**Who it is for**
- Glazing contractors and hire fleets that set heavy panes on building sites and in halls, where a crane cannot reach and a gang of people gets hurt.

**Product**
- A self-propelled, walk-behind vacuum glazing robot. One operator picks up, carries, turns and sets a pane.

**Goals**
- Carry 1,000 kg close in, and 300 kg at full reach or turned to either side of the machine.
- Reach 2.25 m ahead of the bumper.
- Set an upright pane with its centre 3.7 m up.
- Turn a pane full circle in its own plane, lean it back 35°, lay it flat under the cups, and face it 90° to either side.
- Final fitting without moving the wheels: 150 mm up and down, 60 mm sideways.
- Travel at 4.5 km/h, and climb a short 10 % ramp without a pane.

**Limits**
- Width 1,220 mm. Ready to travel without a pane: at most 3.0 m long and 2.1 m high.
- Mass 1,816 kg, the figure used for transport and floor loads.
- No exhaust or trailing cable. One shift's work, then an overnight charge from 230 V, 10 A.
- Rain, dust and uneven floors.

**Safety**
- Static overload test at 1.25 times the rated load, without tipping or permanent bending.
- A dead supply or one leaking hose must not drop the pane, and must sound an alarm.

**Business**
- 60 machines a year, at a middle price. Cost matters, but after safety and uptime.
- Fleets service it themselves with hand tools and a workshop hoist.
- We are a medium-sized machinery builder with our own fabrication, machining, assembly and finishing. Regular suppliers cover castings, forgings, mouldings, extrusions, fluid power and electronics.

**Design reasoning**

**Two loads that pull the machine over**

I start with tipping about the front axle. I put the axle 257 mm behind the bumper's face, because every millimetre there is added to the pane's lever. Run out, 300 kg sits 2.53 m ahead of the axle and pulls with 300 × 9.81 × 2.53 = 7.4 kN·m. Drawn in, 1,000 kg sits at 0.93 m and pulls with 9.1 kN·m. The pane drawn in pulls harder, but run out, boom and head move forward too, so that case sizes the counterweight.

Props under the pane would save ballast, but they would stand where the wall or the rack is. I use weight instead: a 30 mm belly plate, fixed plates under the tail, and 14 whole and 10 half ballast plates, each 20 mm thick, on two tie rods. The rear wheels are only 180 mm apart, so the support area narrows toward the tail. For panes turned aside, two folding stabilisers put feet about 0.95 m from the centreline.

**Reach from a short machine**

A rigid arm for 2.25 m would make the machine about 4.2 m long. A single telescopic stage needs some 1.3 m of stroke and 0.36 m of overlap, so an outer tube about 1.7 m long. That moves the drawn-in pane about 0.27 m forward and raises its moment to 11.8 kN·m, 29 % more for the same ballast. I take two stages of 800 mm each, in nested S355 tubes of 180 × 140, 160 × 120 and 140 × 100, all with 6 mm walls. A stop tube in the second cylinder ends its stroke there; 1,100 mm would hardly pass the overload test.

Run out with 300 kg, the first stage carries about 14.0 kN·m at the outer mouth. Its section modulus is 140 cm³, so it sees 100 MPa. The harder problem is local. Saddle and cradle are 360 mm apart there, so the saddle pushes with 14.0 / 0.36 = 39 kN on a 6 mm wall. The PA6 saddles and cradles therefore wrap the inner tube's corners and bear beside its webs. Each cradle lies on a 25 mm sole ahead of the mouth, which lengthens the overlap. I estimate at most about 190 MPa in the walls and 216 at one gusset toe, to be checked with strain gauges.

**Lift and telescope**

One 90 mm cylinder gives 127 kN at 200 bar. Its lever is 384 mm with the boom level and 205 mm at +56°, so 49 and 26 kN·m. The 1,000 kg pane with boom and head asks about 23 level and 13 at the top. The telescope's 63 mm cylinders are limited by relief valves to 40 and 31 kN of push, to protect their long rods. At the first mouth, greased pads at a friction of 0.15 need about 14 kN, since the cylinder pushes above the tube.

**A head that reaches flat and leans back**

Tilting needs 125° at least. A cylinder acting straight on the head would keep only 46 % of its best lever at the ends of that. I lay an 80 mm cylinder on top and let it push rockers and links, which turn two C-shaped plates. The pane is 552 mm from the tilt axis, so it asks 5.4 kN·m plus the head's own weight. I have 9 kN·m rated and 6.3 at the forward end, where the pane hangs well below the axis and asks 5.4 at most, head included.

Between the C-plates stands a 45 mm square post that turns by hand and locks with a plunger. The pane's overhang and the fine lift's offset cylinder bend it with 1.5 and 0.8 kN·m, together about 150 MPa. A sleeve of 70 × 70 tube with an 8 mm wall slides on it for the fine lift. Its 50/25 cylinder pulls 29 kN against some 11 kN of pane and head, plus pad friction. The cylinder's rod hangs from a floating button, so side loads go to the pads. Side shift runs on two 40 mm bars, 240 mm apart in height. Pane and head load each with about 7.1 / 0.24 = 30 kN, so at a friction of 0.15 they resist with 9 kN; the cylinder gives 12. A bought worm rotator gives 1 kN·m, which is a 1,000 kg pane gripped 100 mm off its centre.

**Holding glass**

Four 410 mm cups sit on sliders. At 0.6 bar each pulls about 7.5 kN, 30 kN together. Two circuits, each with pump, check valve and reservoir, serve diagonal pairs. The key and the stop buttons do not cut the vacuum pumps. A sounder with its own cell watches both circuits.

**Driving and steering**

A bought 2 kW transaxle drives twin tyres at the front. Empty on a 10 % ramp the machine needs about 2.6 kN with rolling drag; the peak torque gives 2 × 600 / 0.228 = 5.3 kN. The tail puts 12.2 kN on the rear pair. Twisting it on the spot takes about 12.2 kN × 0.6 × 24 mm = 175 N·m. The 60 N·m gear motor gives about 200 through 17 and 60 teeth, after losses.

**Making sixty a year**

Sixty machines do not pay for casting patterns or large press tools. Most pieces are profile-cut plate or sawn tube, welded. Bush seats in tower, nose and carriage are bored after welding, because heat moves them. Pins are turned 42CrMo4. The bonnet is ASA formed over a male tool, so it gets 2° of draft and generous radii. Sliding pads are milled, since they have to be faced to suit the tubes.

**Lines and assembly**

Valves for all four head movements on the chassis would need ten oil hoses along the boom. I put a second valve block on the nose, which leaves four. With two vacuum hoses and one lead they fill half of a 35 mm way, through an energy chain on the left.

The welded chassis takes motor, transaxle, batteries and power pack, then kingpin and ballast. The boom is nested on the bench and pinned on, the head follows, and the covers go on last. Mouth pads and cradles come out from the front behind bolted keepers. Tail pads need the stages drawn out on a hoist.

**Check against the brief**

The model that follows doesn't yet have the higher fine lift, the added cups and the screw puller asked for here; they, the costing and the buyer's answer on mass hold up its release.

- Payload: lift, tilt and fine lift have the force at both ends. Local stresses, and standing firm with 300 kg turned aside, are to be tested.
- Reach: met, 2.27 m with the boom level.
- Height: met, 3.79 m to the pane's centre with the fine lift at its middle.
- Turning: met, 360° in plane, 43° back, 92° forward, 90° to each side. Flat pick-up needs the boom level or lower, and turned aside the controller ends forward tilt at 65°.
- Fine fitting: sideways met, 75 mm. Vertical is 200 mm, but only 100 beyond 40° of forward tilt, so missed for upright panes set from a boom steeper than 40°. The fine lift must gain 50 mm upward, with taller post and C-plates; their way past rockers, links and hoses through the whole tilt has to be worked out.
- Speed: met, 5.0 km/h. Ramp: the peak torque is enough for short climbs, but the front tyres must grip with about a third of the 8 kN that lies on them, so to be tested in the wet.
- Size: length and height met, about 2.70 m, and 1.86 m with the boom dipped 4°. The width is 1,218 mm unloaded; pneumatic tyres bulge under load, so it is to be measured. If it passes 1,220, shorter axle tubes and half shafts must bring the wheels inward, where some 16 mm are free beside the side plates.
- Mass: missed. I sum about 2,055 kg, 13 % over. Taking 239 kg off the tail would cost 3.5 kN·m of the 11.4 that hold the machine run out. That leaves 7.9 against the pane's 7.4, far from 1.25 times. About 140 kg could go before the factor falls to 1.25; I keep them until the taller head and the frame of added cups are weighed. Will the buyer plan transport and floors for the weighed mass?
- Overload: tipping factor about 1.5 run out, taken at the pane's rear face: 11.4 kN·m hold the machine against the pane's 7.4. With 1,100 mm of stroke in the second stage, 10.5 would stand against 8.3, a factor of 1.26, and a pane 40 mm thick would use up what lies over 1.25. The shorter stroke keeps some 300 kg of nose and head 0.3 m nearer, which gives the other 0.9. The tightest places at rated load are the gusset toe and the sleeve's wall, which would see near 270 MPa at 6 mm and sees 270 × 6/8 = 203 at 8 mm. Tipping and bending are both to be tested.
- Dead supply: check valves and reservoirs hold the pane, and the alarm sounds; holding time to be tested.
- One leaking circuit: missed for upright panes over 380 kg, though the alarm does sound once either circuit falls below 0.6 bar. Two cups at 0.5 friction hold 7.5 kN, about 770 kg with no margin. All four hold 1.5 times 1,000 kg. Each circuit alone must hold twice the pane, so over 380 kg a bolt-on frame must add eight cups (6 × 7.5 × 0.5 = 22.5 kN per circuit); lift, tilt, sleeve and tipping must be recalculated. The 0.5 is for dry glass; wet, it can halve and use up that doubling, so panes must be wiped dry under the cups, and the grip tested in rain.
- Power: batteries alone, so no exhaust or trailing cable, met. Charging 150 Ah at 25 A takes 6 h plus the final phase, so met. A full shift is to be tested.
- Rain and dust: to be tested.
- Uneven floors: the stabiliser feet ride about 12 mm up so the machine can still drive; it leans before they carry. To be tested. Turned aside, a 300 kg pane hangs 0.3 m off the centreline, inside the outer front tyres at 0.53 m, so on level ground it can't tip the machine sideways. I keep the feet fixed: screwed down 0.35 m behind the axle, they could lift the braked front tyres.
- Service with hand tools and hoist: met for pads, wheels, batteries and every cylinder. The tail pin of the second stage's cylinder slides into the first stage and is locked by a set screw, since a pressed-in one would need a press. For the pressed-in bushes and the kingpin's bearings a screw puller must join the machine's tools; it isn't in the model yet. With it, met too: the tightest, a pivot bush, sits at about 17 MPa and holds with 17 × π × 55 × 40 × 0.15 = 18 kN, and an M16 spindle pulls 25 kN at 80 N·m.
- Price: not costed; bought units, material and hours must be added up for 60 a year before release.

design.py (build123d, millimetres) builds the pieces and their assembly, and ends with product, the parts list, where each made piece names the folder of its shop programs. Its other words: bodies: what moves as one, the first standing still; joins: how the copies of a body hold; joints: a tree, each at 0 in the pose drawn; stops: copies that meet at the end of a range; loops: pins that close a linkage; couples: gears, screws, belts and cables; rolls: how it runs on the floor; cables: drawn only; order: each copy with the way it comes from, and how far; show: about six seconds of the product at work; along: threaded on before the wire is fixed; carries: the load of its use; yearly: how many are made in a year; spec: the ratings, loads, sizes and flows of such a product; drives: what moves each axis; tools: tool points with their payload. Part 1 of 6:

FILE: design.py
"""Glazing robot: a walk-behind vacuum manipulator with a telescopic boom. x points forward from the front axle."""
import functools
import math

from build123d import *


PLATE, CUT_PLAY, RUN, END_PLAY = 12, 0.4, 0.05, 0.2  # usual plate; play in a cut hole; a shaft under its bore; a pin short of its caps
JIG_PLAY = 0.2  # in a pair of lugs that are bored loose and welded on a mandrel
STUB_SHORT = 1  # a stub ends inside the plate that its cap clamps, however thin that is rolled
PITCH = {3: 0.5, 4: 0.7, 5: 0.8, 6: 1, 8: 1.25, 10: 1.5, 12: 1.75, 16: 2, 20: 2.5}
CLEAR = {3: 3.4, 4: 4.5, 5: 5.5, 6: 6.6, 8: 9, 10: 11, 12: 13.5, 16: 17.5, 20: 22}

TYRE_R, TYRE_W, TYRE_BLOCKS, RIM_R, DISC_T = 228, 155, 20, 102, 6
INNER_WHEEL_Y, OUTER_WHEEL_Y, WHEEL_PCD, WHEEL_BOLTS, WHEEL_PILOT, HUB_D = 367.5, 532.5, 110, 6, 60, 140
SPACER_L, SPACER_FLOOR = OUTER_WHEEL_Y - INNER_WHEEL_Y - DISC_T, 15
AXLE_BOLTS, AXLE_FOOT = [(x, y) for x in (-62, 62) for y in (-205, 205)], 20
KING_X, REAR_R, REAR_W, REAR_Y, REAR_AXLE_D, REAR_AXLE_HALF, AXLE_THREAD_D, AXLE_THREAD = -1342, 160, 95, 90, 35, 135, 24, 36

# Chassis
SIDE_Y, TAIL_X, NOSE_X = 262, -1680, 245
BELLY_Z, BELLY_TOP, FLOOR_TOP, TAIL_TOP, DECK_TOP, TAIL_FOOT = 150, 180, 380, 430, 803, 303
REAR_WALL_X, REAR_WALL_T, MID_WALL_X, MID_WALL_T = -1297, 25, -910, 40
DECK_REAR, DECK_FRONT, DECK_HALF = -1400, -862, 120
DECK_WAYS, DECK_WAY_D = [(-940, -85), (-940, 85), (-1010, -85), (-1235, -85)], 44
GAUGES, GAUGE_THREAD, ISOLATOR_AT, SOUNDER_AT = [(-1175, 86), (-1240, 86)], 12, (-1090, 86), (-1015, 88)  # on the deck, in the operator's view
# With three plates of fixed weight under the floor, the empty machine holds 1.5 times the moment of 300 kg run out
TAIL_WEIGHT_T, WELL_T, WELL_D, WELL_SETBACK, FLOOR_WEIGHT, GEAR_ROOM, SCREW_WAY = 40, 30, 330, 20, (230, 490, 50), 5, 18
TAIL_WEIGHT_Z = FLOOR_TOP - PLATE - TAIL_WEIGHT_T
BUMPER_HALF, BUMPER_Z, BUMPER_H, TOW_Y = 400, 238, 104, 210
PIVOT, PIVOT_D, BOSS_D, BOSS_HALF = (-995, 1215), 50, 80, 69
TOWER_X, TOWER_DEEP, TOWER_WIDE, TOWER_WALL, TOWER_TOP, TOWER_CHEEK_T = -980, 90, 100, 6, 1170, 10
STRUT_DEEP, STRUT_ANGLE = 80, 60
STRUT_MEET = (TOWER_X - TOWER_DEEP / 2, TOWER_TOP - STRUT_DEEP / 2 / math.cos(math.radians(STRUT_ANGLE)))
STRUT_L = (STRUT_MEET[1] - DECK_TOP) / math.sin(math.radians(STRUT_ANGLE))
CLAMP_AT, CLAMP, CLAMP_OUT, CLAMP_SCREWS = (-1052, 1116), (26, 64, 62), 40, (-25, 25)
PENDANT_AT, HOLDER_AT, HOLDER, HOLDER_SCREWS = (-210, 3), (-235, 20), (70, 100, 3), [(0, -34), (0, 0)]
LIFT_FOOT, LIFT_LUG_Y = (-790, 250), 36
BALLAST_T, BALLAST_HALVES, BALLAST_WHOLES, BALLAST_GAP, TIE_Y, TIE_Z, TIE_HOLE, TIE_ROD_L = 20, 5, 14, 96, 170, 510, 25, 440

# Covers: rows are x, height of the top, half width of the top, height of the crease
COVER_FOOT, COVER_HALF, COVER_DRAFT, COVER_RADIUS, COVER_WALL, COVER_PLAY = 270, 260, 2, 20, 4, 0.15
SHOULDER_HALF, SHOULDER_RUN, CREASE_Z = 160, 0.505, 630  # the shoulder is one plane as far as the switch plate reaches
BONNET_ROWS = [*((x, top, SHOULDER_HALF + SHOULDER_RUN * (DECK_TOP - top), CREASE_Z) for x, top in ((-896, DECK_TOP), (-870, DECK_TOP), (-845, 802.5), (-800, 799.5), (-750, 794), (-695, 784.5), (-640, 772))),
               (-570, 755, 178, 624), (-500, 734, 175, 613), (-350, 680, 168, 579), (-200, 613, 165, 528), (-60, 539, 170, 465), (60, 466, 182, 404), (160, 396, 196, 345), (245, 330, 214, 288)]
BONNET_NOSE, NOSE_RAKE, NOSE_RADIUS, RIDGE_RADIUS = 238, 0.3, 60, 8
GROOVE_WIDTH, GROOVE_START, GROOVE_RAKE = 90, (-480, 685), 0.5
GROOVE_ROWS = [(-560, 709), (-350, 640), (-200, 580), (-60, 513), (60, 446), (160, 381), (250, 314)]  # x, height of its floor
SLOT_END, SLOT_HALF, COVER_TOP_Y = -570, 66, DECK_HALF + 2
BAND_T, REAR_BAND_W, MID_BAND_W, MID_BAND_X = 2, REAR_WALL_T, 48, -886
BAND_SCREW_Z, SHOULDER_SCREWS = (440, 590), (60, 170)
TAB_X, TAB_SCREW_Z, TAB_T = -290, 335, 6
SWITCH_X, SWITCH_UP, SWITCH_PLATE, SWITCH_HOLE = -748, 84, (185, 122, 2), 22.5
SWITCHES = {"stop": (34, -6), "key": (-48, 26), "button": (-48, -30)}
SWITCH_SCREWS = [(x, y) for x in (-82, 82) for y in (-51, 51)]

# Stabilisers swing about a leaning pin, so that they come down as they fold out
LEG_PIVOT, LEG_LEAN, LEG_SWING, LEG_END = (-354, 356, 228), 16.5, 90, 85  # folded out, the feet ride just clear of the floor, so that it can still drive
ROOT_W, ROOT_H, ROOT_BACK, ROOT_FRONT, LEG_GAP = 60, 70, -120, 32, 0.5
LEG_TUBE, LEG_WALL, LEG_LINE, LEG_LOCK_R, LEG_STOP = 60, 5, [(ROOT_BACK, 0), (-205, 56), (-600, 6)], 68, 55
LEG_PLATE_T, LEG_BASE_T, LOCK_LUG_W, LOCK_LUG_H = 15, 20, 40, 35
TOOLING_HOLES = [(LEG_PIVOT[0] + x, LEG_PIVOT[2]) for x in (-90, 90)]  # hold a side plate while its edges are broken; the leg's base covers them
BIG_LOCK, SMALL_LOCK = (20, 12, 12, 33, 22, 10, 33, 32), (16, 10, 8, 26, 19, 8, 31, 29)  # index plungers: thread, pin, travel, thread length, hexagon and knob
LOCK_HOLE, LOCK_TRAVEL, DOWEL_D = BIG_LOCK[1] + 0.5, BIG_LOCK[2], 12
LEG_STOPS = [(-LEG_STOP, (ROOT_W + DOWEL_D) / 2), (LEG_LOCK_R, (LOCK_LUG_W + DOWEL_D) / 2)]

# Steering: taper roller bearings 32910, spur pair of module 3
KING_D, KING_FOOT_D, KING_FOOT, KING_SHOULDER, KING_NECK_D, KING_TIP_D, KING_TIP, KING_TOP = 50, 65, 122, 324, 35, 30, 840, 900
BEARING_OD, BEARING_T, BEARING_CUP, LOW_BEARING, HIGH_BEARING = 72, 15, 12, 395, 521
KING_FILLET, KING_NUT, HUB_LEAD = 2.5, (70, 11), 1  # at the foot's shoulder; KM10; on the gear's hub
KING_SEAT_D, CUP_SEAT_D = KING_D + 0.02, BEARING_OD - 0.04  # m6 and P7
HOUSING_D, HOUSING_FOOT, HOUSING_TOP, KING_THREAD = 90, FLOOR_TOP - PLATE, 570, (HIGH_BEARING + BEARING_CUP, 556)
MODULE, WHEEL_TEETH, PINION_TEETH, GEAR_W, GEAR_HUB_D, BACKLASH, PINION_BORE = 3, 60, 17, 28, 65, 0.5, 20
GEAR_Z, GEAR_GUARD = 338, (300, 2)
LOW_SEAL, HIGH_SEAL = (GEAR_HUB_D, 80, 8), (KING_NECK_D, 80, 12)  # DIN 3760: shaft, bore, width; the housing between them is packed with grease
STEER_MOTOR_X, STEER_MOTOR_BOLTS = KING_X + MODULE * (WHEEL_TEETH + PINION_TEETH) / 2, [(x, y) for x in (-33, 33) for y in (-33, 33)]
GEAR_KEY, TILLER_KEY = (14, 9, 40, 5.5, 356), (8, 7, 40, 4, 870)  # DIN 6885: width, height, length, depth in the shaft, z

# Tiller
TILLER_HUB_D, ARM_W, ARM_H, ARM_Z, TILLER_CHEEK_T = 75, 75, 50, 870, 8
TILLER_HINGE, TILLER_DOWN, STEM_DEEP, STEM_WIDE, STEM_WALL = (-1505, 880), 45, 60, 70, 5
HINGE_SLEEVE_D, FRICTION_DISC, STEM_CABLE = 22, (40, 12.5, 2.5), 16
STEM_LINE = [(TILLER_HINGE[0], 850), (TILLER_HINGE[0], 975), (-1607, 1050), (-1607, 1190)]
GRIP_Z, GRIP_SCREW_Z, TILLER_STOP_X = 1150, 1172, -60

# Boom, along u from its pivot and v above it; it dips 4 degrees and its first stage is 220 out
BOOM_DIP, LIFT_RANGE, STAGE_OUT, STAGE_1_STROKE, STAGE_2_STROKE = 4, (-16, 60), 220, 800, 800
BOOM_V, BOOM_WALL, BOOM_R, TAIL_MITRE, STAGE_2_MITRE, NOSE_MITRE = 162, 6, 12, 25, 45, 19
OUTER, STAGE_1, STAGE_2 = (140, 180, -387, 758), (120, 160, -152, 1236), (100, 140, -105, 1405)  # wide, high, from, to
# The load lies on a saddle at each tail and a cradle on each mouth's sole; both wrap the corners of the inner tube. Run out, they are 360 and 604 apart.
# The other pads span the flat of the inner tube, and only guide. All are greased. They are faced to suit the measured tubes, and shims behind them take up wear
WIDE_PAD, NARROW_PAD = STAGE_1[0] - 2 * BOOM_R, STAGE_2[0] - 2 * BOOM_R
COLLAR_RIM, PAD_L, PAD_T, PAD_LIP, PAD_SCREWS, PAD_SCREW_UP, PAD_HOLE, KEEPER_T = 19, 70, 3.8, 6, (-22, 22), 11, 7, 5
SHIM_T, SHIM_SUNK, SHIM_RIM, SHIM_R, TAIL_SHIM_T, BEAD_WAY, BEAD_RELIEF = 1, 0.5, 3, 5, 0.5, 14, 1.2  # the relief passes a tube's weld bead
SADDLE_L, SADDLE_WING, SADDLE_RAIL, CRADLE_L, CRADLE_WING, CRADLE_RAIL, CRADLE_PLAY = 90, 9.5, 14, 80, 8, 12, 0.4
SOLE_T, SOLE_BACK, SOLE_SCREWS, CRADLE_KEEPER, GUSSET_H, MOUTH_CHEEK = 25, 100, (-40, 40), (120, 6), 36, (65, 8)  # keeper: width, height over the sole; cheek: height, thickness
SPIGOT_HOLE, SPIGOT_D, SPIGOTS, STAGE_1_PLUGS, STAGE_2_PLUGS = 20, 19.8, (-20, 20), (-142, -60, -60), (-128, 5, -26)  # top, bottom, sides
SEAM_V, SEAM_W, SEAM_DEEP = 14, 6, 0.25  # the outer tube's scarfed weld seam, on the right
STRAP_HALF, LIFT_SEAT, TOP_STRAP, TOP_STRAP_T = 66, (112, 540), (380, OUTER[3] - 8), 6  # plates that back the outer boom's walls
LIFT_PIN, LIFT_GLAND = (395, 20), 761
TELE_V, TELE_FOOT, TELE_HEAD, TELE_EYE, TELE_GLAND, TELE_LUG_Y, TELE_LUG_T = 306, -170, 1198, 25, 800, 21, 10
TELE_BARREL, TELE_ROD, INNER_ROD, TELE_EYE_D = 73, 40, 45, 54
INNER_FOOT, INNER_HEAD, INNER_PORTS, PORT_FACE, PORT_THREAD = 1322, -125, (1352, 1382), 46, 14  # the second stage's cylinder
PIN_BLOCK, PIN_SCREW_END = (-25, -13, 12, 18), 10  # behind the tail pin's middle: from, to, thickness, height; and where its set screw ends
PIN_SCREW_Y = STAGE_1[0] / 2 - BOOM_WALL - PIN_BLOCK[2] / 2
DOUBLER_T, DOUBLER_HALF, DOUBLER_FROM = 5, 56, 1284
GUARD_T, GUARD_FROM, GUARD_L, GUARD_IN, GUARD_OUT, GUARD_DROP = 3, -350, 725, 42, 143, 45
TRAY_W, TRAY_H, TRAY_L, RIGHT_TRAY = 60, 40, 420, (-80, 178)
CARRIER, CARRIER_WALL, CARRIER_Y, CARRIER_V, CARRIER_BRACKET, CARRIER_BRACKET_T = (50, 50, 60, 1280), 2, 112, 222, 1264, 10
TROUGH, TROUGH_L, TROUGH_BRACKETS, BRACKET_T = (-350, 84), 990, (250, 540), 6  # longer than half the telescope's stroke, which the energy chain's bend travels
CHAIN_D, WRAP_EYE, CHAIN_BEND, WRAP_V, ANCHOR, ANCHOR_OUT, ANCHOR_SCREWS = 35, 40, -230, 58, (50, 45.6), 20, [(10, -17), (10, 17)]
CHAIN_END, CHAIN_V = TROUGH[0] + TROUGH_L, TROUGH[1] + GUARD_T / 2 + ANCHOR[1] / 2
GUIDE_PLAY, GUIDE_SCREWS = 3, [(CARRIER_Y + y, CARRIER_V - BOOM_V - 48) for y in (-14, 14)]
GUIDE_T, GUIDE_LEAD, GUIDE_TAPER, GUIDE_R, FORK_OUT = 25, 9, 30, 7, CARRIER_Y + 20  # the forks end inside the carrier's outer face, which the swung cross passes
BEACON_AT, STAND, STAND_WALL, BEACON_SCREWS = (0, 90), 90, 5, (-30, 30)
HEAD_VALVE_AT, HEAD_VALVE_SCREWS, HEAD_VALVE_H, HEAD_VALVE_W, HEAD_VALVE_PITCH = 1296, (-34, 34), 64, 52, 28
HEAD_INLETS, HEAD_INLET_Z = (-12, 12), 24  # pressure and tank
HEAD_SECTIONS = {name: HEAD_VALVE_H + HEAD_VALVE_PITCH * (k + 0.5) for k, name in enumerate(("side shift", "fine lift", "rotation", "tilt"))}
REEL_U, REEL, REEL_SCREWS, LEVEL_U, LEVEL_SCREWS, WIRE_END = 600, (80, 62), (-50, 50), 700, (-28, 28), (1365, -20, 35)

# Head, about the tilt axis
TILT, TILT_RANGE, SHIFT, NOSE_HALF = (1595, 215), (-43, 92), 75, 50
UPPER_BAR, LOWER_BAR, SHIFT_RAM, BAR_D, BAR_HOUSING_D = (-160, 95), (-77, -145), (-133, -32), 40, 60
SHIFT_SCREWS = [(SHIFT_RAM[0] + dx, SHIFT_RAM[1] + dy) for dx, dy in ((-11, 32), (11, -32))]
SHIFT_PORT_Y, SHIFT_PORT_R, SHIFT_PORT_ANGLE = (-26, -8), 19.5, 125  # between the nose cheeks, where the carriage does not reach
ROCKER_PIVOT, KNEE, LINK_PIN, TRUNNION, HORN_BOLTS = (-232, 62), (-222, 355), (75, 212), (-600, 302), [(-560, 192), (-470, 186)]
CARRIAGE_Y, C_Y, C_T, LINK_Y, LINK_T, TIE_HALF, TILT_TIE_D, ROCKER_TIE_D = 100, 119, 20, 141, 15, 118.5, 65, 50
TRUNNION_D, TRUNNION_T, HORN_HOLE = 30, 20, 16.5
POST_AT, TIP_V, C_CENTRE, C_OUTER, C_INNER = (255, -15), 320, (315, -15), 365, 282
TIPS = [(POST_AT[0], POST_AT[1] + TIP_V), (POST_AT[0], POST_AT[1] - TIP_V)]
CAP_T, CAP_D, SMALL_CAP_D, PIVOT_CAP_D, TIP_BOSS = 6, 50, 36, 64, (62, 32, 12)

# Post, about its middle
MEMBER_W, MEMBER_H, JOURNAL_D, JOURNAL_END, POST_W, POST_FROM, POST_TO = 70, 35, 35, 332, 45, -299.5, 277
THRUST_T, INDEX_T, INDEX_R, SWING_STOP, SWING, FINE_LIFT = 3, 25, 58, (24, 106), 90, 200
SWING_MAGNET, MAGNET_SUNK = (12, 5), 2
SLEEVE_W, SLEEVE_WALL, SLEEVE_HALF, SLEEVE_PAD, SLEEVE_PADS_AT = 70, 8, 140, (44, 4.2), 116
SLEEVE_PAD_R, SLEEVE_PAD_LEAD, SLEEVE_SPIGOT_HOLE, SLEEVE_SPIGOT_D, SLEEVE_SPIGOTS = 4, 0.8, 10, 9.8, (-12, 12)
FINE_AT, FINE_BARREL, FINE_ROD, FINE_LUG_Z, FINE_LUG_T, FINE_SCREWS = (-10, 70), 60, 25, 75, 20, [(x, y) for x in (-32, 32) for y in (-22, 22)]
# The fine lift's rod hangs from a button that floats in the index plate, so that the sleeve's pads take all side loads
BUTTON, BUTTON_NECK, BUTTON_FLOAT, BUTTON_LIFT, BUTTON_WELL = (36, 11), 19, 1.5, 0.3, (40, 13)
SLIP_WASHER, ROD_WASHER = (36, 20, 1.5), (37, 13, 3)
ROTATOR_FOOT, WORM_AT = (66, -96, 152), (68, 50)  # half width, from, to
ROTATOR_BOLTS = [(y, z) for y in (-50, 50) for z in (ROTATOR_FOOT[1] + 16, ROTATOR_FOOT[2] - 16)]
TRAP_UP, TRAP_D, TRAP_L, TRAP_SCREWS = 40, 84, 150, [(x, y) for x in (-46, 46) for y in (-20, 20)]

ROTATOR_W, HUB_W, HUB_PCD, SWIVEL_D = SLEEVE_W / 2 + PLATE, 175, 76, 24
CROSS_ANGLE, CROSS_TUBE, CROSS_WALL, CROSS_FROM, CROSS_TO, CROSS_BOLTS, FRONT_T = 36, 50, 5, 62, 600, (85, 140), 6
ARM_SLEEVE_D, HUB_DOWEL, SEAL_LEVELS, SEAL_GROOVE = 18, (12, 24), (3.5, 16, 28.5), (21, 2.7)
DOWEL_SEAT, DOWEL_SLOT = HUB_DOWEL[0] + 0.03, 14  # the hub plate takes one dowel in a hole and the other in a radial slot
CROSS_W = HUB_W + PLATE + CROSS_TUBE / 2
CROSS_TURNS = [90 - CROSS_ANGLE, 90 + CROSS_ANGLE, 270 - CROSS_ANGLE, 270 + CROSS_ANGLE]
MANIFOLD_D, MANIFOLD_H, SWIVEL_NUT_H, MANIFOLD_PORTS = 120, 32, 7, [(18, 10), (162, 22), (198, 10), (342, 22)]  # angle, level
AIRWAY_D, RECESS_DEEP, RECESS_FLAT, RECESS_WIDE = 5, 0.6, 5.2, 7.8  # the O-rings pass the airways in a recess
SLIDER_AT, SLIDER_L, SLIDER_W, SLIDER_WALL, SLIDER_TRAVEL, CUP_BOSS_W, CUP_BOSS_L, CUP_BOSS_PROUD = 427, 100, 60, 4.5, 90, 40, 80, 10
STEM_WASHER, STEM_THREAD_L = (34, 16.5, 6), 28
SLIDER_STOPS = (SLIDER_AT - SLIDER_L / 2 - 4.25, SLIDER_AT + SLIDER_L / 2 + SLIDER_TRAVEL + 4.25)
SLIDER_HOLES, SLIDER_HOLE, LOCK_BOSS = [SLIDER_AT + SLIDER_TRAVEL * k / 3 for k in range(4)], SMALL_LOCK[1] + 0.5, (28, SMALL_LOCK[3] - SLIDER_WALL)
SLIDER_SLOT = 13  # in both walls the holes are longer across the arm, so that the pin finds them when the cup's weight rolls its slider
CUP_D, CUP_DISC_D, CUP_DISC_T, CUP_STEM_D, CUP_FLANGE, CUP_PCD, CUP_PORT, BUFFER_H = 410, 360, 10, 25, (80, 8), 60, 75, 20
PAD_TOP, LIP_TOP, PAD_GROOVE, PAD_CHANNELS, PAD_WELL = 17, 25, (3, 2, 1.5), 16, 24  # groove: mouth, floor, depth
CUP_W = CROSS_W + SLIDER_W / 2 + CUP_BOSS_PROUD + BUFFER_H + CUP_FLANGE[1]
GLASS_W = CUP_W + PAD_TOP  # the pane lies 15 clear of the hub's nut, and 9 with the buffers pressed home

# Under the covers
BATTERY, BATTERY_X, BATTERY_PAD, PAD_SQUEEZE = (170, 485, 240), (-515, -345), (60, 330, 6), 2
BATTERY_PLAY, BATTERY_STOP = 1, (220, 15, 25)
SHELF_T, SHELF_HALF, SHELF_FOOT, SHELF_BOLT_OUT = 5, 175, 37, 114
SHELF_BOLTS = [(x, y) for x in (BATTERY_X[0] - SHELF_BOLT_OUT, BATTERY_X[1] + SHELF_BOLT_OUT) for y in (-140, 140)]
SHELF_TOP = BELLY_TOP + BATTERY[2] + BATTERY_PAD[2] - PAD_SQUEEZE + SHELF_T
PUMPS, PUMP_SCREWS = [(-535, -85), (-535, 85)], [(-38, -55), (38, 55)]
TANKS, TANK_SCREWS = [(-425, 0), (-315, 0)], [(0, -155), (0, 155)]
BOX_AT, BOX, BOX_SCREWS, LID_SCREWS = (-752, -162), (200, 150, 70), [(-60, -85), (60, 85)], [(x, y) for x in (-92, 92) for y in (-67, 67)]
BOARD, BOARD_HOLES, BOARD_Z = (160, 110, 1.6), [(x, y) for x in (-74, 0, 74) for y in (-49, 49)], 12
GLANDS = [*((x, y) for y in (35, -35) for x in (-50, 0, 50)), (50, 0)]
CHARGER_AT, CHARGER_SCREWS = (-755, 200), [(-95, 0), (95, 0)]
INLET_AT, INLET_D, INLET_SCREWS, EARTH_AT = (-636, 212), 28, [(-21, 0), (21, 0)], (-628, 205)
RELAYS, RELAY_SCREWS = [(-835, 112), (-770, 112)], [(0, -32), (0, 32)]
FUSE_AT, FUSE_SCREWS = (-690, 112), [(0, -32), (0, 32)]
PACK_AT, PACK_SCREWS = (-1092, 152), [(x, y) for x in (-60, 130) for y in (-60, 60)]
VALVES_AT, VALVE_SCREWS, VALVE_SECTIONS, VALVE_PITCH = (-1090, -165), [(x, y) for x in (-120, 120) for y in (-30, 30)], 4, 70
FLOOR_SCREWS = [(at_x + x, at_y + y) for (at_x, at_y), screws in ((PACK_AT, PACK_SCREWS), (VALVES_AT, VALVE_SCREWS)) for x, y in screws]
TRACTION_AT, TRACTION_SCREWS = (-130, 630), [(-50, -65), (50, 65)]

X, Y, Z = Vector(1, 0, 0), Vector(0, 1, 0), Vector(0, 0, 1)
CUT, UP = Mode.SUBTRACT, (Align.CENTER, Align.CENTER, Align.MIN)


# ---------------------------------------------------------------- places and features

def at(point, way=Z, x=None):
    """A place whose z axis points along way."""
    way = Vector(way).normalized()
    return Location(Plane(point, x_dir=x or (Y if abs(way.Y) < 1e-9 and abs(way.X) > 0.999 else X if abs(way.X) < 1e-9 else Y.cross(way)), z_dir=way))


def flank(y):
    """A plate drawn in side view stands upright, from y toward the right-hand side."""
    return Pos(0, y, 0) * Rot(90, 0, 0)


def pair(inner, thick):
    """A right and a left plate with their inner faces at that distance from the middle."""
    return [flank(-inner), flank(inner + thick)]


def sides(point, half):
    """A right and a left place on a transverse axis, looking outward."""
    return [at((point[0], s * half, point[1]), s * Y) for s in (-1, 1)]


def across(x):
    """A plate drawn in front view stands upright, from x forward."""
    return at((x, 0, 0), X)


def around(centre, offsets, z=0):
    return [(centre[0] + x, centre[1] + y, z) for x, y in offsets]


def polar(r, angle):
    return r * math.cos(math.radians(angle)), r * math.sin(math.radians(angle))


def circle_of(pcd, count, start=0):
    return [polar(pcd / 2, start + 360 * k / count) for k in range(count)]


def disc(d, z0, z1, mode=Mode.ADD):
    with Locations((0, 0, z0)):
        Cylinder(d / 2, z1 - z0, align=UP, mode=mode)


def block(x0, x1, y0, y1, z0, z1, r=0, mode=Mode.ADD):
    """A block with upright corners of radius r."""
    solid = Solid.make_box(x1 - x0, y1 - y0, z1 - z0, Plane((x0, y0, z0)))
    add(solid.fillet(r, solid.edges().filter_by(Axis.Z)) if r else solid, mode=mode)


def outline(*corners, mode=Mode.ADD):
    """A polygon in the sketch; a third number rounds its corner."""
    face = Face(Wire.make_polygon([c[:2] for c in corners]))
    for x, y, r in (c for c in corners if len(c) > 2):
        face = face.fillet_2d(r, [face.vertices().sort_by_distance((x, y, 0))[0]])
    add(face, mode=mode)


def rounds(d, *centres, mode=Mode.ADD):
    with Locations(*[c[:2] for c in centres]):
        Circle(d / 2, mode=mode)


def holes(d, *centres):
    rounds(d, *centres, mode=CUT)


def drilled(places, d, depth):
    """Holes that enter at places and run against their z axis."""
    with Locations(*places):
        disc(d, -depth, 1, CUT)


def tapped(places, d, depth):
    """Blind threads, with the core hole three pitches deeper."""
    drilled(places, d, depth)
    drilled(places, round(d - PITCH[d] + 0.01, 1), depth + 3 * PITCH[d])


def countersunk(places, d, depth):
    """Seats for ISO 10642 heads."""
    drilled(places, CLEAR[d], depth)
    with Locations(*places):
        Cone(0.5 * d, 1.12 * d, 0.62 * d, align=(Align.CENTER, Align.CENTER, Align.MAX), mode=CUT)


def ends(part, size):
    """Chamfers the round edges of a turned piece's two end faces."""
    levels = part.edges().filter_by(GeomType.CIRCLE).group_by(Axis.Z)
    chamfer(levels[0] + levels[-1], size)


def box_tube(wide, high, wall, r, start, end, first=0, last=0):
    """A box section along x; its ends are mitred by first and last degrees, the top reaching further forward."""
    lean_0, lean_1 = (math.tan(math.radians(a)) * high for a in (first, last))
    with BuildPart() as tube:
        with BuildSketch(Plane.YZ.offset(start - 2 * high)):
            RectangleRounded(wide, high, r)
            if r > wall:
                RectangleRounded(wide - 2 * wall, high - 2 * wall, r - wall, mode=CUT)
            else:
                Rectangle(wide - 2 * wall, high - 2 * wall, mode=CUT)
        extrude(amount=end - start + 4 * high)
        with BuildSketch(Plane.XZ):
            outline((start - lean_0, -high), (end - lean_1, -high), (end + lean_1, high), (start + lean_0, high))
        extrude(amount=wide, both=True, mode=Mode.INTERSECT)
    return tube.part


def run_of(line, k, first=0):
    """Length and mitres of tube k in a bent line of welded tubes drawn in side view, and its place."""
    heads = [math.degrees(math.atan2(b[1] - a[1], b[0] - a[0])) for a, b in zip(line, line[1:])]
    turn = lambda i: ((heads[i] - heads[i - 1] + 180) % 360 - 180) / 2 if 0 < i < len(heads) else 0
    return math.dist(line[k], line[k + 1]), (turn(k) if k else first), -turn(k + 1), Pos(line[k][0], 0, line[k][1]) * Rot(0, -heads[k], 0)


def folded(line, thick, radius):
    """The section of a folded sheet, from its middle line and its inside radius."""
    with BuildSketch() as section:
        with BuildLine():
            FilletPolyline(*line, radius=radius + thick / 2)
        trace(line_width=thick)
    return section.sketch


def pipe(d, r, *points):
    with BuildPart() as tube:
        with BuildLine() as path:
            FilletPolyline(*points, radius=r)
        with BuildSketch(Plane(points[0], z_dir=Vector(points[1]) - Vector(points[0]))):
            Circle(d / 2)
        sweep(path=path.wire())
    return tube.part


def spur_outline(teeth):
    """Involute teeth of 20 degrees, the first one on the x axis."""
    pitch, angle = MODULE * teeth / 2, math.radians(20)
    base, root, tip = pitch * math.cos(angle), pitch - 1.25 * MODULE, pitch + MODULE
    involute = lambda a: math.tan(a) - a
    half = lambda r: math.degrees((math.pi * MODULE / 2 - BACKLASH / 2) / (2 * pitch) + involute(angle) - involute(math.acos(min(base / r, 1))))
    radii = [max(base, root) + (tip - max(base, root)) * (k / 5) ** 1.5 for k in range(6)]
    edges = []
    for mid in (360 * k / teeth for k in range(teeth)):
        for s in (-1, 1):
            edges.append(Edge.make_spline([Vector(polar(r, mid + s * half(r))) for r in radii]))
            if root < base:
                edges.append(Edge.make_line(polar(root, mid + s * half(base)), polar(base, mid + s * half(base))))
        edges.append(Edge.make_three_point_arc(*(polar(tip, mid + s * half(tip)) for s in (-1, 0, 1))))
        edges.append(Edge.make_three_point_arc(*(polar(root, a) for a in (mid + half(root), mid + 180 / teeth, mid + 360 / teeth - half(root)))))
    return Face(Wire(edges))


BOOM = Pos(PIVOT[0], 0, PIVOT[1]) * Rot(0, BOOM_DIP, 0)
TUBES = BOOM * Pos(0, 0, BOOM_V)
HEAD = BOOM * Pos(TILT[0], 0, TILT[1])
POST = HEAD * Pos(POST_AT[0], 0, POST_AT[1])
CROSS = POST * across(0)
ARMS = [CROSS * Rot(0, 0, a) for a in CROSS_TURNS]
SLIDERS = [arm * Pos(SLIDER_AT, 0, CROSS_W) * Rot(0, 0, 180 * (k % 2)) for k, arm in enumerate(ARMS)]
CUPS = [slider * Pos(0, (SLIDER_W + CUP_BOSS_W) / 2, CUP_W - CROSS_W) for slider in SLIDERS]
LEGS = [Pos(LEG_PIVOT[0], s * LEG_PIVOT[1], LEG_PIVOT[2]) * Rot(-s * LEG_LEAN, 0, 0) for s in (-1, 1)]
WORLD = Location()


def spot(frame, x=0, y=0, z=0):
    return (frame * Pos(x, y, z)).position


def way(frame, direction):
    return spot(frame, *direction) - frame.position


LIFT_EYE = spot(BOOM, LIFT_PIN[0], 0, LIFT_PIN[1])
LIFT_L, TILT_L = math.dist(LIFT_FOOT, (LIFT_EYE.X, LIFT_EYE.Z)), math.dist(TRUNNION, KNEE)
LIFT_RAM = at((LIFT_FOOT[0], 0, LIFT_FOOT[1]), LIFT_EYE - Vector(LIFT_FOOT[0], 0, LIFT_FOOT[1]))
TILT_RAM = HEAD * at((TRUNNION[0], 0, TRUNNION[1]), (KNEE[0] - TRUNNION[0], 0, KNEE[1] - TRUNNION[1]))
TELE_RAM = BOOM * at((TELE_FOOT, 0, TELE_V), X, -Z)
INNER_RAM = TUBES * at((INNER_FOOT, 0, 0), -X, Z)
SHIFT_PLACE = HEAD * flank(-NOSE_HALF)
STRUT = Pos(STRUT_MEET[0], 0, STRUT_MEET[1]) * Rot(0, -STRUT_ANGLE, 0)


# ---------------------------------------------------------------- covers

def cover_half(top, shoulder, crease, inset=0.0, slope=0.0, foot=COVER_FOOT):
    """Foot, crease and shoulder of the covers' left side, inset from the outside where the top falls by slope."""
    lean = math.tan(math.radians(COVER_DRAFT))
    side = lambda z: COVER_HALF - (z - COVER_FOOT) * lean
    rise = math.atan2(top - crease, side(crease) - shoulder)
    inward, down = inset * math.hypot(1, slope * math.cos(rise)) / math.sin(rise), inset * math.hypot(1, slope)
    knee = crease - (inward - inset) / (1 / math.tan(rise) - lean)
    return [(side(foot) - inset, foot), (side(knee) - inset, knee), (shoulder - inward + down / math.tan(rise), top - down)]


def body_half(inset, foot):
    return cover_half(*BONNET_ROWS[0][1:], inset, foot=foot)


def cover_line(inset):
    """The middle line of a side panel or a band."""
    half = body_half(inset, FLOOR_TOP + 1)
    return [*half, (COVER_TOP_Y, half[2][1])]


def on_cover(x, s, z=None, up=None, inset=0.0):
    """A place on the side s of the covers: at height z on the flank, or so far up the shoulder."""
    foot, crease, top = (Vector(x, s * y, h) for y, h in body_half(0, COVER_FOOT))
    along = (top - crease if z is None else crease - foot).normalized()
    out = along.cross(X) * s
    return at((crease + along * up if z is None else foot + along * ((z - foot.Z) / along.Z)) - out * inset, out, -s * X)


def band_screws(x, s, inset=0.0):
    return [*(on_cover(x, s, z=z, inset=inset) for z in BAND_SCREW_Z), *(on_cover(x, s, up=up, inset=inset) for up in SHOULDER_SCREWS)]


REAR_BAND_X = REAR_WALL_X + REAR_WALL_T / 2
SWITCH_PLACE = on_cover(SWITCH_X, -1, up=SWITCH_UP, inset=-COVER_PLAY)
FRONT_VIEW = across(0).inverse()


def cover_section(x, half, inset):
    with BuildSketch(Plane.YZ.offset(x)) as section:
        foot, crease, top = half
        outline(foot, (*crease, COVER_RADIUS - inset), (*top, COVER_RADIUS - inset), (-top[0], top[1], COVER_RADIUS - inset), (-crease[0], crease[1], COVER_RADIUS - inset), (-foot[0], foot[1]))
    return section.sketch


def groove_body(inset):
    """The gutter down the middle of the bonnet."""
    with BuildPart() as groove:
        for x, floor in GROOVE_ROWS:
            with BuildSketch(Plane.YZ.offset(x - 0.45 * inset)):
                half, low = GROOVE_WIDTH / 2 + 0.8 * inset, floor - 0.9 * inset
                outline((-half, low, 6 + inset), (half, low, 6 + inset), (half + 30, low + 150), (-half - 30, low + 150))
        loft()
        with BuildSketch(Plane.XZ):
            x, z = GROOVE_START[0] - inset * math.hypot(1, GROOVE_RAKE), GROOVE_START[1]
            outline((x + 100 * GROOVE_RAKE, z - 100), (x - 200 * GROOVE_RAKE, z + 200), (x - 200, z + 200), (x - 200, z - 100))
        extrude(amount=GROOVE_WIDTH, both=True, mode=CUT)
    return groove.part


def ridges(body):
    """The sharp outer edges round the bonnet's nose and along the rim of its gutter."""
    def angle(edge):
        a, b = (face.normal_at(edge @ 0.5) for face in body.faces() if edge in face.edges())
        return a.get_angle(b)

    x, z = GROOVE_START
    return [e for e in body.edges() if (p := e.center()).X > x - 60 and p.Z > COVER_FOOT + 1 and (p.X > x + 10 or p.Z > z + 40) and angle(e) > 8]


@functools.cache
def bonnet_body(inset=0.0):
    """The bonnet as a solid; with an inset, the room inside it, which runs out at the back and below."""
    past = 10 * bool(inset)
    rows = [(BONNET_ROWS[0][0] - past, *BONNET_ROWS[0][1:]), *BONNET_ROWS[1:]]
    slopes = [0, 0] + [(a[1] - b[1]) / (b[0] - a[0]) for a, b in zip(rows[1:], rows[3:] + rows[-1:])]
    with BuildPart() as body:
        loft([cover_section(row[0], cover_half(*row[1:], inset, slope, COVER_FOOT - past), inset) for row, slope in zip(rows, slopes)])
        with BuildSketch(Plane.XY.offset(COVER_FOOT - past)):
            with Locations((BONNET_NOSE - inset + past * NOSE_RAKE, 0)):
                RectangleRounded(1500, 2 * (COVER_HALF + 12 - inset), NOSE_RADIUS - inset, align=(Align.MAX, Align.CENTER))
        extrude(amount=700, dir=(-NOSE_RAKE, 0, 1), mode=Mode.INTERSECT)
        add(groove_body(inset), mode=CUT)
        fillet(ridges(body.part), RIDGE_RADIUS - inset)
    return body.part


def bonnet_opening():
    """The opening for the deck and the lift cylinder, seen from above."""
    rear, front = BONNET_ROWS[0][0] - 20, DECK_FRONT + 2
    with BuildSketch() as opening:
        outline((rear, -COVER_TOP_Y), (front, -COVER_TOP_Y, 8), (front, -SLOT_HALF, 20), (SLOT_END, -SLOT_HALF, 60), (SLOT_END, SLOT_HALF, 60), (front, SLOT_HALF, 20), (front, COVER_TOP_Y, 8), (rear, COVER_TOP_Y))
    return opening.sketch


def bonnet_holes():
    """Place and diameter of every hole that is drilled in the bonnet."""
    screws = [p for s in (-1, 1) for p in (*band_screws(MID_BAND_X, s), on_cover(TAB_X, s, z=TAB_SCREW_Z))]
    return [*((p, CLEAR[6]) for p in screws), *((SWITCH_PLACE * Pos(*p), SWITCH_HOLE) for p in SWITCHES.values()), *((SWITCH_PLACE * Pos(*p), CLEAR[4]) for p in SWITCH_SCREWS)]


def make_bonnet():
    with BuildPart() as part:
        add(bonnet_body())
        add(bonnet_body(COVER_WALL), mode=CUT)
        extrude(bonnet_opening().moved(Pos(0, 0, DECK_TOP + 10)), amount=-100, mode=CUT)
        for place, d in bonnet_holes():
            drilled([place], d, 2 * COVER_WALL)
    return part.part


PANEL_L = BONNET_ROWS[0][0] - 2 - REAR_WALL_X


def side_panel(screws_at):
    with BuildPart() as part:
        extrude(folded(cover_line(COVER_WALL / 2), COVER_WALL, COVER_RADIUS - COVER_WALL), amount=PANEL_L, dir=Z)
        drilled([FRONT_VIEW * p for p in band_screws(screws_at, 1)], CLEAR[6], 2 * COVER_WALL)
    return part.part


def make_left_panel():
    return side_panel(REAR_WALL_T / 2)


def make_right_panel():
    return side_panel(PANEL_L - REAR_WALL_T / 2)


def band(width):
    with BuildPart() as part:
        extrude(folded(cover_line(-BAND_T / 2), BAND_T, COVER_RADIUS), amount=width / 2, dir=Z, both=True)
        drilled([FRONT_VIEW * p for p in band_screws(0, 1, -BAND_T)], CLEAR[6], 2 * BAND_T)
    return part.part


def make_rear_band():
    return band(REAR_BAND_W)


def make_mid_band():
    return band(MID_BAND_W)


def make_switch_plate():
    with BuildPart() as part:
        with BuildSketch():
            RectangleRounded(*SWITCH_PLATE[:2], 12)
            holes(SWITCH_HOLE, *SWITCHES.values())
            holes(CLEAR[4], *SWITCH_SCREWS)
        extrude(amount=SWITCH_PLATE[2])
    return part.part


# ---------------------------------------------------------------- chassis

def side_plate():
    slot, top = 40, 284
    with BuildPart() as part:
        with BuildSketch():
            outline((TAIL_X, TAIL_TOP), (TAIL_X, TAIL_FOOT, 25), (MID_WALL_X - 15, 260, 20), (MID_WALL_X, BELLY_Z), (205, BELLY_Z), (NOSE_X, 190), (NOSE_X, top),
                    (slot, top, 8), (slot, TYRE_R - slot, 38), (-slot, TYRE_R - slot, 38), (-slot, top, 8), (-326, 314), (DECK_FRONT, FLOOR_TOP), (REAR_WALL_X, FLOOR_TOP), (REAR_WALL_X, TAIL_TOP))
            holes(CLEAR[6], *TOOLING_HOLES)
        extrude(amount=PLATE)
    return part.part


def make_right_side_plate():
    return side_plate()


def make_left_side_plate():  # takes the charger's inlet
    with BuildPart() as part:
        add(side_plate())
        drilled([Pos(*INLET_AT, PLATE)], INLET_D + 1, PLATE)
        drilled([Pos(*p) for p in around(INLET_AT, INLET_SCREWS, PLATE)], 4, PLATE)
    return part.part


def make_belly_plate():  # thick, as fixed weight
    thick = BELLY_TOP - BELLY_Z
    with BuildPart() as part:
        with BuildSketch():
            outline((MID_WALL_X, -SIDE_Y), (205, -SIDE_Y), (205, SIDE_Y), (MID_WALL_X, SIDE_Y))
            RectangleRounded(200, 170, 30, mode=CUT)
            holes(16, *AXLE_BOLTS)
            holes(8, *SHELF_BOLTS)
            holes(6, EARTH_AT, *around(BOX_AT, BOX_SCREWS), *around(CHARGER_AT, CHARGER_SCREWS), *around(FUSE_AT, FUSE_SCREWS), *(p for relay in RELAYS for p in around(relay, RELAY_SCREWS)))
        extrude(amount=thick)
    return part.part


def wall_outline(foot, ledge):
    """A bulkhead: as wide as the chassis up to ledge, then just inside the covers, with a notch for the deck."""
    inset = COVER_WALL + COVER_PLAY
    low, crease, top = body_half(inset, ledge)
    half = [*[(SIDE_Y, foot), (SIDE_Y, ledge)] * (ledge > foot), low, (*crease, COVER_RADIUS - inset), (*top, COVER_RADIUS - inset), (DECK_HALF + 1, top[1]), (DECK_HALF + 1, DECK_TOP - PLATE)]
    outline(*half, *[(-c[0], *c[1:]) for c in half[::-1]])


def wall_threads(x):
    tapped([FRONT_VIEW * p for s in (-1, 1) for p in band_screws(x, s, COVER_WALL + COVER_PLAY)], 6, 14)


def make_rear_bulkhead():
    with BuildPart() as part:
        with BuildSketch():
            wall_outline(FLOOR_TOP, FLOOR_TOP)
            holes(20, (-TIE_Y, TIE_Z), (TIE_Y, TIE_Z))
            holes(6, *around(TRACTION_AT, TRACTION_SCREWS))
        extrude(amount=REAR_WALL_T)
        wall_threads(REAR_BAND_X - REAR_WALL_X)
    return part.part


def make_mid_bulkhead():
    with BuildPart() as part:
        with BuildSketch():
            wall_outline(BELLY_TOP, COVER_FOOT - 2)
            outline((-205, 410, 30), (205, 410, 30), (205, 615, 30), (135, 745, 30), (-135, 745, 30), (-205, 615, 30), mode=CUT)  # way for hoses and wires
        extrude(amount=MID_WALL_T)
        wall_threads(MID_BAND_X - MID_WALL_X)
    return part.part


def floor_outline(rear):
    outline((rear, -SIDE_Y), (MID_WALL_X, -SIDE_Y), (MID_WALL_X, SIDE_Y), (rear, SIDE_Y))


def make_floor_plate():  # locates both the kingpin housing and the steering motor, and so sets the gears' centres
    with BuildPart() as part:
        with BuildSketch():
            floor_outline(TAIL_X)
            holes(HOUSING_D + CUT_PLAY, (KING_X, 0))
            holes(50 + CUT_PLAY, (STEER_MOTOR_X, 0))
            holes(SCREW_WAY, (TOWER_X, 0))  # drains the post
            holes(8, *around((STEER_MOTOR_X, 0), STEER_MOTOR_BOLTS))
            holes(CLEAR[8], *FLOOR_SCREWS)
        extrude(amount=PLATE)
    return part.part


def make_tail_deck():
    notch = (HOUSING_D + CUT_PLAY) / 2
    with BuildPart() as part:
        with BuildSketch():
            outline((TAIL_X, -SIDE_Y), (REAR_WALL_X, -SIDE_Y), (REAR_WALL_X, SIDE_Y), (TAIL_X, SIDE_Y))
            with Locations((KING_X + notch, 0)):
                SlotCenterToCenter(2 * notch, 2 * notch, mode=CUT)
        extrude(amount=TAIL_TOP - FLOOR_TOP)
    return part.part


def make_tail_plate():  # fixed weight, and the steering gears' case
    with BuildPart() as part:
        with BuildSketch():
            floor_outline(TAIL_X)
            for x, teeth in ((KING_X, WHEEL_TEETH), (STEER_MOTOR_X, PINION_TEETH)):
                holes(MODULE * (teeth + 2) + 2 * GEAR_ROOM, (x, 0))
            holes(SCREW_WAY, (TOWER_X, 0), *FLOOR_SCREWS)
        extrude(amount=TAIL_WEIGHT_T)
    return part.part


def make_well_plate():  # fixed weight round the rear wheels
    with BuildPart() as part:
        with BuildSketch():
            floor_outline(TAIL_X + WELL_SETBACK)
            holes(WELL_D, (KING_X, 0))
            holes(SCREW_WAY, (TOWER_X, 0), *FLOOR_SCREWS)
        extrude(amount=WELL_T)
    return part.part


def make_floor_weight():
    long, wide, thick = FLOOR_WEIGHT
    with BuildPart() as part:
        with BuildSketch():
            with Locations((MID_WALL_X - long / 2, 0)):
                Rectangle(long, wide)
            holes(SCREW_WAY, (TOWER_X, 0), *[p for p in FLOOR_SCREWS if p[0] > MID_WALL_X - long])
        extrude(amount=thick)
    return part.part


def make_deck():
    with BuildPart() as part:
        with BuildSketch():
            outline((DECK_REAR, -60, 20), (REAR_WALL_X - 30, -DECK_HALF, 20), (DECK_FRONT, -DECK_HALF, 8), (DECK_FRONT, DECK_HALF, 8), (REAR_WALL_X - 30, DECK_HALF, 20), (DECK_REAR, 60, 20))
            with Locations((TOWER_X, 0)):
                RectangleRounded(TOWER_DEEP + CUT_PLAY, TOWER_WIDE + CUT_PLAY, 2 * TOWER_WALL, mode=CUT)
            holes(HIGH_SEAL[1] + 2, (KING_X, 0))
            holes(SWITCH_HOLE, ISOLATOR_AT, SOUNDER_AT)
            holes(GAUGE_THREAD, *GAUGES)  # M12x1.5
            holes(DECK_WAY_D, *DECK_WAYS)
            holes(SCREW_WAY, (STRUT_MEET[0] - STRUT_L * math.cos(math.radians(STRUT_ANGLE)), 0))  # drains the strut
        extrude(amount=PLATE)
    return part.part


def make_bumper():
    with BuildPart() as part:
        with BuildSketch():
            RectangleRounded(2 * BUMPER_HALF, BUMPER_H, 8)
        extrude(amount=PLATE)
    return part.part


def make_tow_lug():
    with BuildPart() as part:
        with BuildSketch():
            outline((0, -45), (54, -16, 20), (54, 16, 20), (0, 45))
            holes(22, (28, 0))
        extrude(amount=PLATE)
    return part.part

def make_bonnet_tab():
    with BuildPart() as part:
        with BuildSketch():
            foot = BELLY_TOP - TAB_SCREW_Z + 0.3
            outline((-20, foot), (20, foot), (20, 18, 8), (-20, 18, 8))
            holes(6, (0, 0))
        extrude(amount=TAB_T)
    return part.part


def make_foot_lug():
    low = BELLY_TOP - LIFT_FOOT[1]
    with BuildPart() as part:
        with BuildSketch():
            outline((-66, low), (66, low), (46, 46, 44), (-46, 46, 44))
            holes(BAR_D + JIG_PLAY, (0, 0))
        extrude(amount=PLATE)
    return part.part


def make_tower_post():
    with BuildPart() as part:
        add(box_tube(TOWER_WIDE, TOWER_DEEP, TOWER_WALL, 2 * TOWER_WALL, FLOOR_TOP, TOWER_TOP))
    return part.part


HOLDER_PLACE = Pos(HOLDER_AT[0], 0, HOLDER_AT[1]) * flank(-TOWER_WIDE / 2)


def make_tower_strut():
    with BuildPart() as part:
        add(box_tube(TOWER_WIDE, STRUT_DEEP, TOWER_WALL, 2 * TOWER_WALL, -STRUT_L, 0, STRUT_ANGLE - 90, STRUT_ANGLE))
        drilled([HOLDER_PLACE * Pos(*p) for p in HOLDER_SCREWS], 6, 2 * TOWER_WALL)
    return part.part


def make_pendant_holder():
    with BuildPart() as part:
        with BuildSketch():
            RectangleRounded(*HOLDER[:2], 10)
            holes(CLEAR[6], *HOLDER_SCREWS)
        extrude(amount=HOLDER[2])
    return part.part


def make_tower_cheek():
    with BuildPart() as part:
        with BuildSketch():
            outline((50, -185, 15), (60, 60, 58), (-52, 60, 54), (-92, -160, 15), (-35, -185, 15))
            holes(BOSS_D + CUT_PLAY, (0, 0))
            holes(6, *[(CLAMP_AT[0] - PIVOT[0], CLAMP_AT[1] - PIVOT[1] + z) for z in CLAMP_SCREWS])
        extrude(amount=TOWER_CHEEK_T)
    return part.part


def bush_tube(d, bore, seat, seat_l, half):
    """A tube with a seat for a wrapped bush at each end."""
    with BuildPart() as part:
        disc(d, -half, half)
        disc(bore, -half, half, CUT)
        disc(seat, -half, seat_l - half, CUT)
        disc(seat, half - seat_l, half, CUT)
        ends(part, 0.8)
    return part.part


def make_pivot_boss():
    return bush_tube(BOSS_D, PIVOT_D + 2, PIVOT_D + 5, 40, BOSS_HALF)


def ballast_half_outline():
    foot, crease, top = body_half(-BAND_T, TAIL_TOP)
    return [(*foot, 4), (*crease, 10), (top[0] + 7, DECK_TOP - PLATE - 2, 10)]


def make_ballast_plate():
    half = ballast_half_outline()
    with BuildPart() as part:
        with BuildSketch():
            outline(*half, *[(-c[0], *c[1:]) for c in half[::-1]])
            holes(TIE_HOLE, (-TIE_Y, TIE_Z), (TIE_Y, TIE_Z))
        extrude(amount=BALLAST_T)
    return part.part


def make_ballast_half():  # stands beside the kingpin
    half = ballast_half_outline()
    with BuildPart() as part:
        with BuildSketch():
            outline(*half, (BALLAST_GAP / 2, half[2][1], 4), (BALLAST_GAP / 2, TAIL_TOP, 4))
            holes(TIE_HOLE, (TIE_Y, TIE_Z))
        extrude(amount=BALLAST_T)
    return part.part


SHELF_LEGS = (BATTERY_X[0] - BATTERY[0] / 2 - BATTERY_PLAY - SHELF_T / 2, BATTERY_X[1] + BATTERY[0] / 2 + BATTERY_PLAY + SHELF_T / 2)
SHELF_LINE = [(SHELF_LEGS[0] - SHELF_FOOT, BELLY_TOP + SHELF_T / 2), (SHELF_LEGS[0], BELLY_TOP + SHELF_T / 2), (SHELF_LEGS[0], SHELF_TOP - SHELF_T / 2),
              (SHELF_LEGS[1], SHELF_TOP - SHELF_T / 2), (SHELF_LEGS[1], BELLY_TOP + SHELF_T / 2), (SHELF_LEGS[1] + SHELF_FOOT, BELLY_TOP + SHELF_T / 2)]
SHELF_THREADS = [p for centres, screws in ((PUMPS, PUMP_SCREWS), (TANKS, TANK_SCREWS)) for c in centres for p in around(c, screws, SHELF_TOP)]


def make_battery_shelf():  # holds the batteries down and carries the vacuum units
    with BuildPart() as part:
        extrude(folded(SHELF_LINE, SHELF_T, SHELF_T), amount=SHELF_HALF, dir=Z, both=True)
        drilled([at((x, BELLY_TOP + SHELF_T, -y), Y) for x, y in SHELF_BOLTS], CLEAR[8], 2 * SHELF_T)
        drilled([at((x, z, -y), Y) for x, y, z in SHELF_THREADS], 5, 2 * SHELF_T)
    return part.part


def make_battery_stop():
    with BuildPart() as part:
        Box(*BATTERY_STOP)
    return part.part


def make_control_board():
    with BuildPart() as part:
        with BuildSketch():
            RectangleRounded(*BOARD[:2], 3)
            holes(3.2, *BOARD_HOLES)
        extrude(amount=BOARD[2])
    return part.part


# ---------------------------------------------------------------- stabilisers

LEG_PLATE_Z = (-ROOT_H / 2 - LEG_GAP - LEG_PLATE_T, ROOT_H / 2 + LEG_GAP)
LEG_PIN_HALF, LOCK_LUG_TOP = -LEG_PLATE_Z[0], LOCK_LUG_H - ROOT_H / 2


def leg_plate_edge(z):
    """How far inboard of the pin a leaning plate meets the leg's base."""
    return (LEG_PIVOT[1] - SIDE_Y - PLATE - LEG_BASE_T + z * math.sin(math.radians(LEG_LEAN))) / math.cos(math.radians(LEG_LEAN))


def make_leg_base():  # leads the leg's moment down the side plate into the belly
    low = BELLY_Z + 6 - LEG_PIVOT[2]
    with BuildPart() as part:
        with BuildSketch():
            outline((-115, low, 12), (110, low, 12), (110, 50, 20), (62, 78, 20), (-115, 78, 12))
        extrude(amount=LEG_BASE_T)
    return part.part


def make_leg_quadrant():
    edge = leg_plate_edge(LEG_PLATE_Z[0])
    with BuildPart() as part:
        with BuildSketch():
            outline((-78, edge), (-78, 10, 30), (-24, -92, 25), (92, -92, 85), (92, edge))
            holes(TELE_EYE, (0, 0))
            holes(LOCK_HOLE, (0, -LEG_LOCK_R), (LEG_LOCK_R, 0))
            holes(DOWEL_D, *LEG_STOPS)
        extrude(amount=LEG_PLATE_T)
    return part.part


def make_leg_lug():
    edge = leg_plate_edge(LEG_PLATE_Z[1])
    with BuildPart() as part:
        with BuildSketch():
            outline((-54, edge), (-32, -34, 30), (32, -34, 30), (54, edge))
            holes(TELE_EYE, (0, 0))
        extrude(amount=LEG_PLATE_T)
    return part.part


def make_leg_root():
    with BuildPart() as part:
        block(ROOT_BACK + PLATE, ROOT_FRONT, -ROOT_W / 2, ROOT_W / 2, -ROOT_H / 2, ROOT_H / 2)
        drilled([Pos(0, 0, ROOT_H / 2)], TELE_EYE, ROOT_H)
    return part.part


def make_lock_lug():  # carries the index plunger beside the root, which so stays whole
    with BuildPart() as part:
        block(ROOT_W / 2, LEG_LOCK_R + LOCK_LUG_W / 2, -LOCK_LUG_W / 2, LOCK_LUG_W / 2, -LOCK_LUG_H / 2, LOCK_LUG_H / 2)
        drilled([Pos(LEG_LOCK_R, 0, LOCK_LUG_H / 2)], BIG_LOCK[0], LOCK_LUG_H)  # M20x1.5
    return part.part


def make_leg_end_plate():  # takes all four walls of the knee, and the root on its other face
    with BuildPart() as part:
        with BuildSketch():
            RectangleRounded(LEG_END, LEG_END, 8)
        extrude(amount=PLATE)
    return part.part


LEG_RISE = math.degrees(math.atan2(LEG_LINE[1][1] - LEG_LINE[0][1], LEG_LINE[0][0] - LEG_LINE[1][0]))
LEG_RUNS = [run_of(LEG_LINE, 0, -LEG_RISE), run_of(LEG_LINE, 1)]


def make_leg_knee():
    with BuildPart() as part:
        add(box_tube(LEG_TUBE, LEG_TUBE, LEG_WALL, 2 * LEG_WALL, 0, *LEG_RUNS[0][:3]))
    return part.part
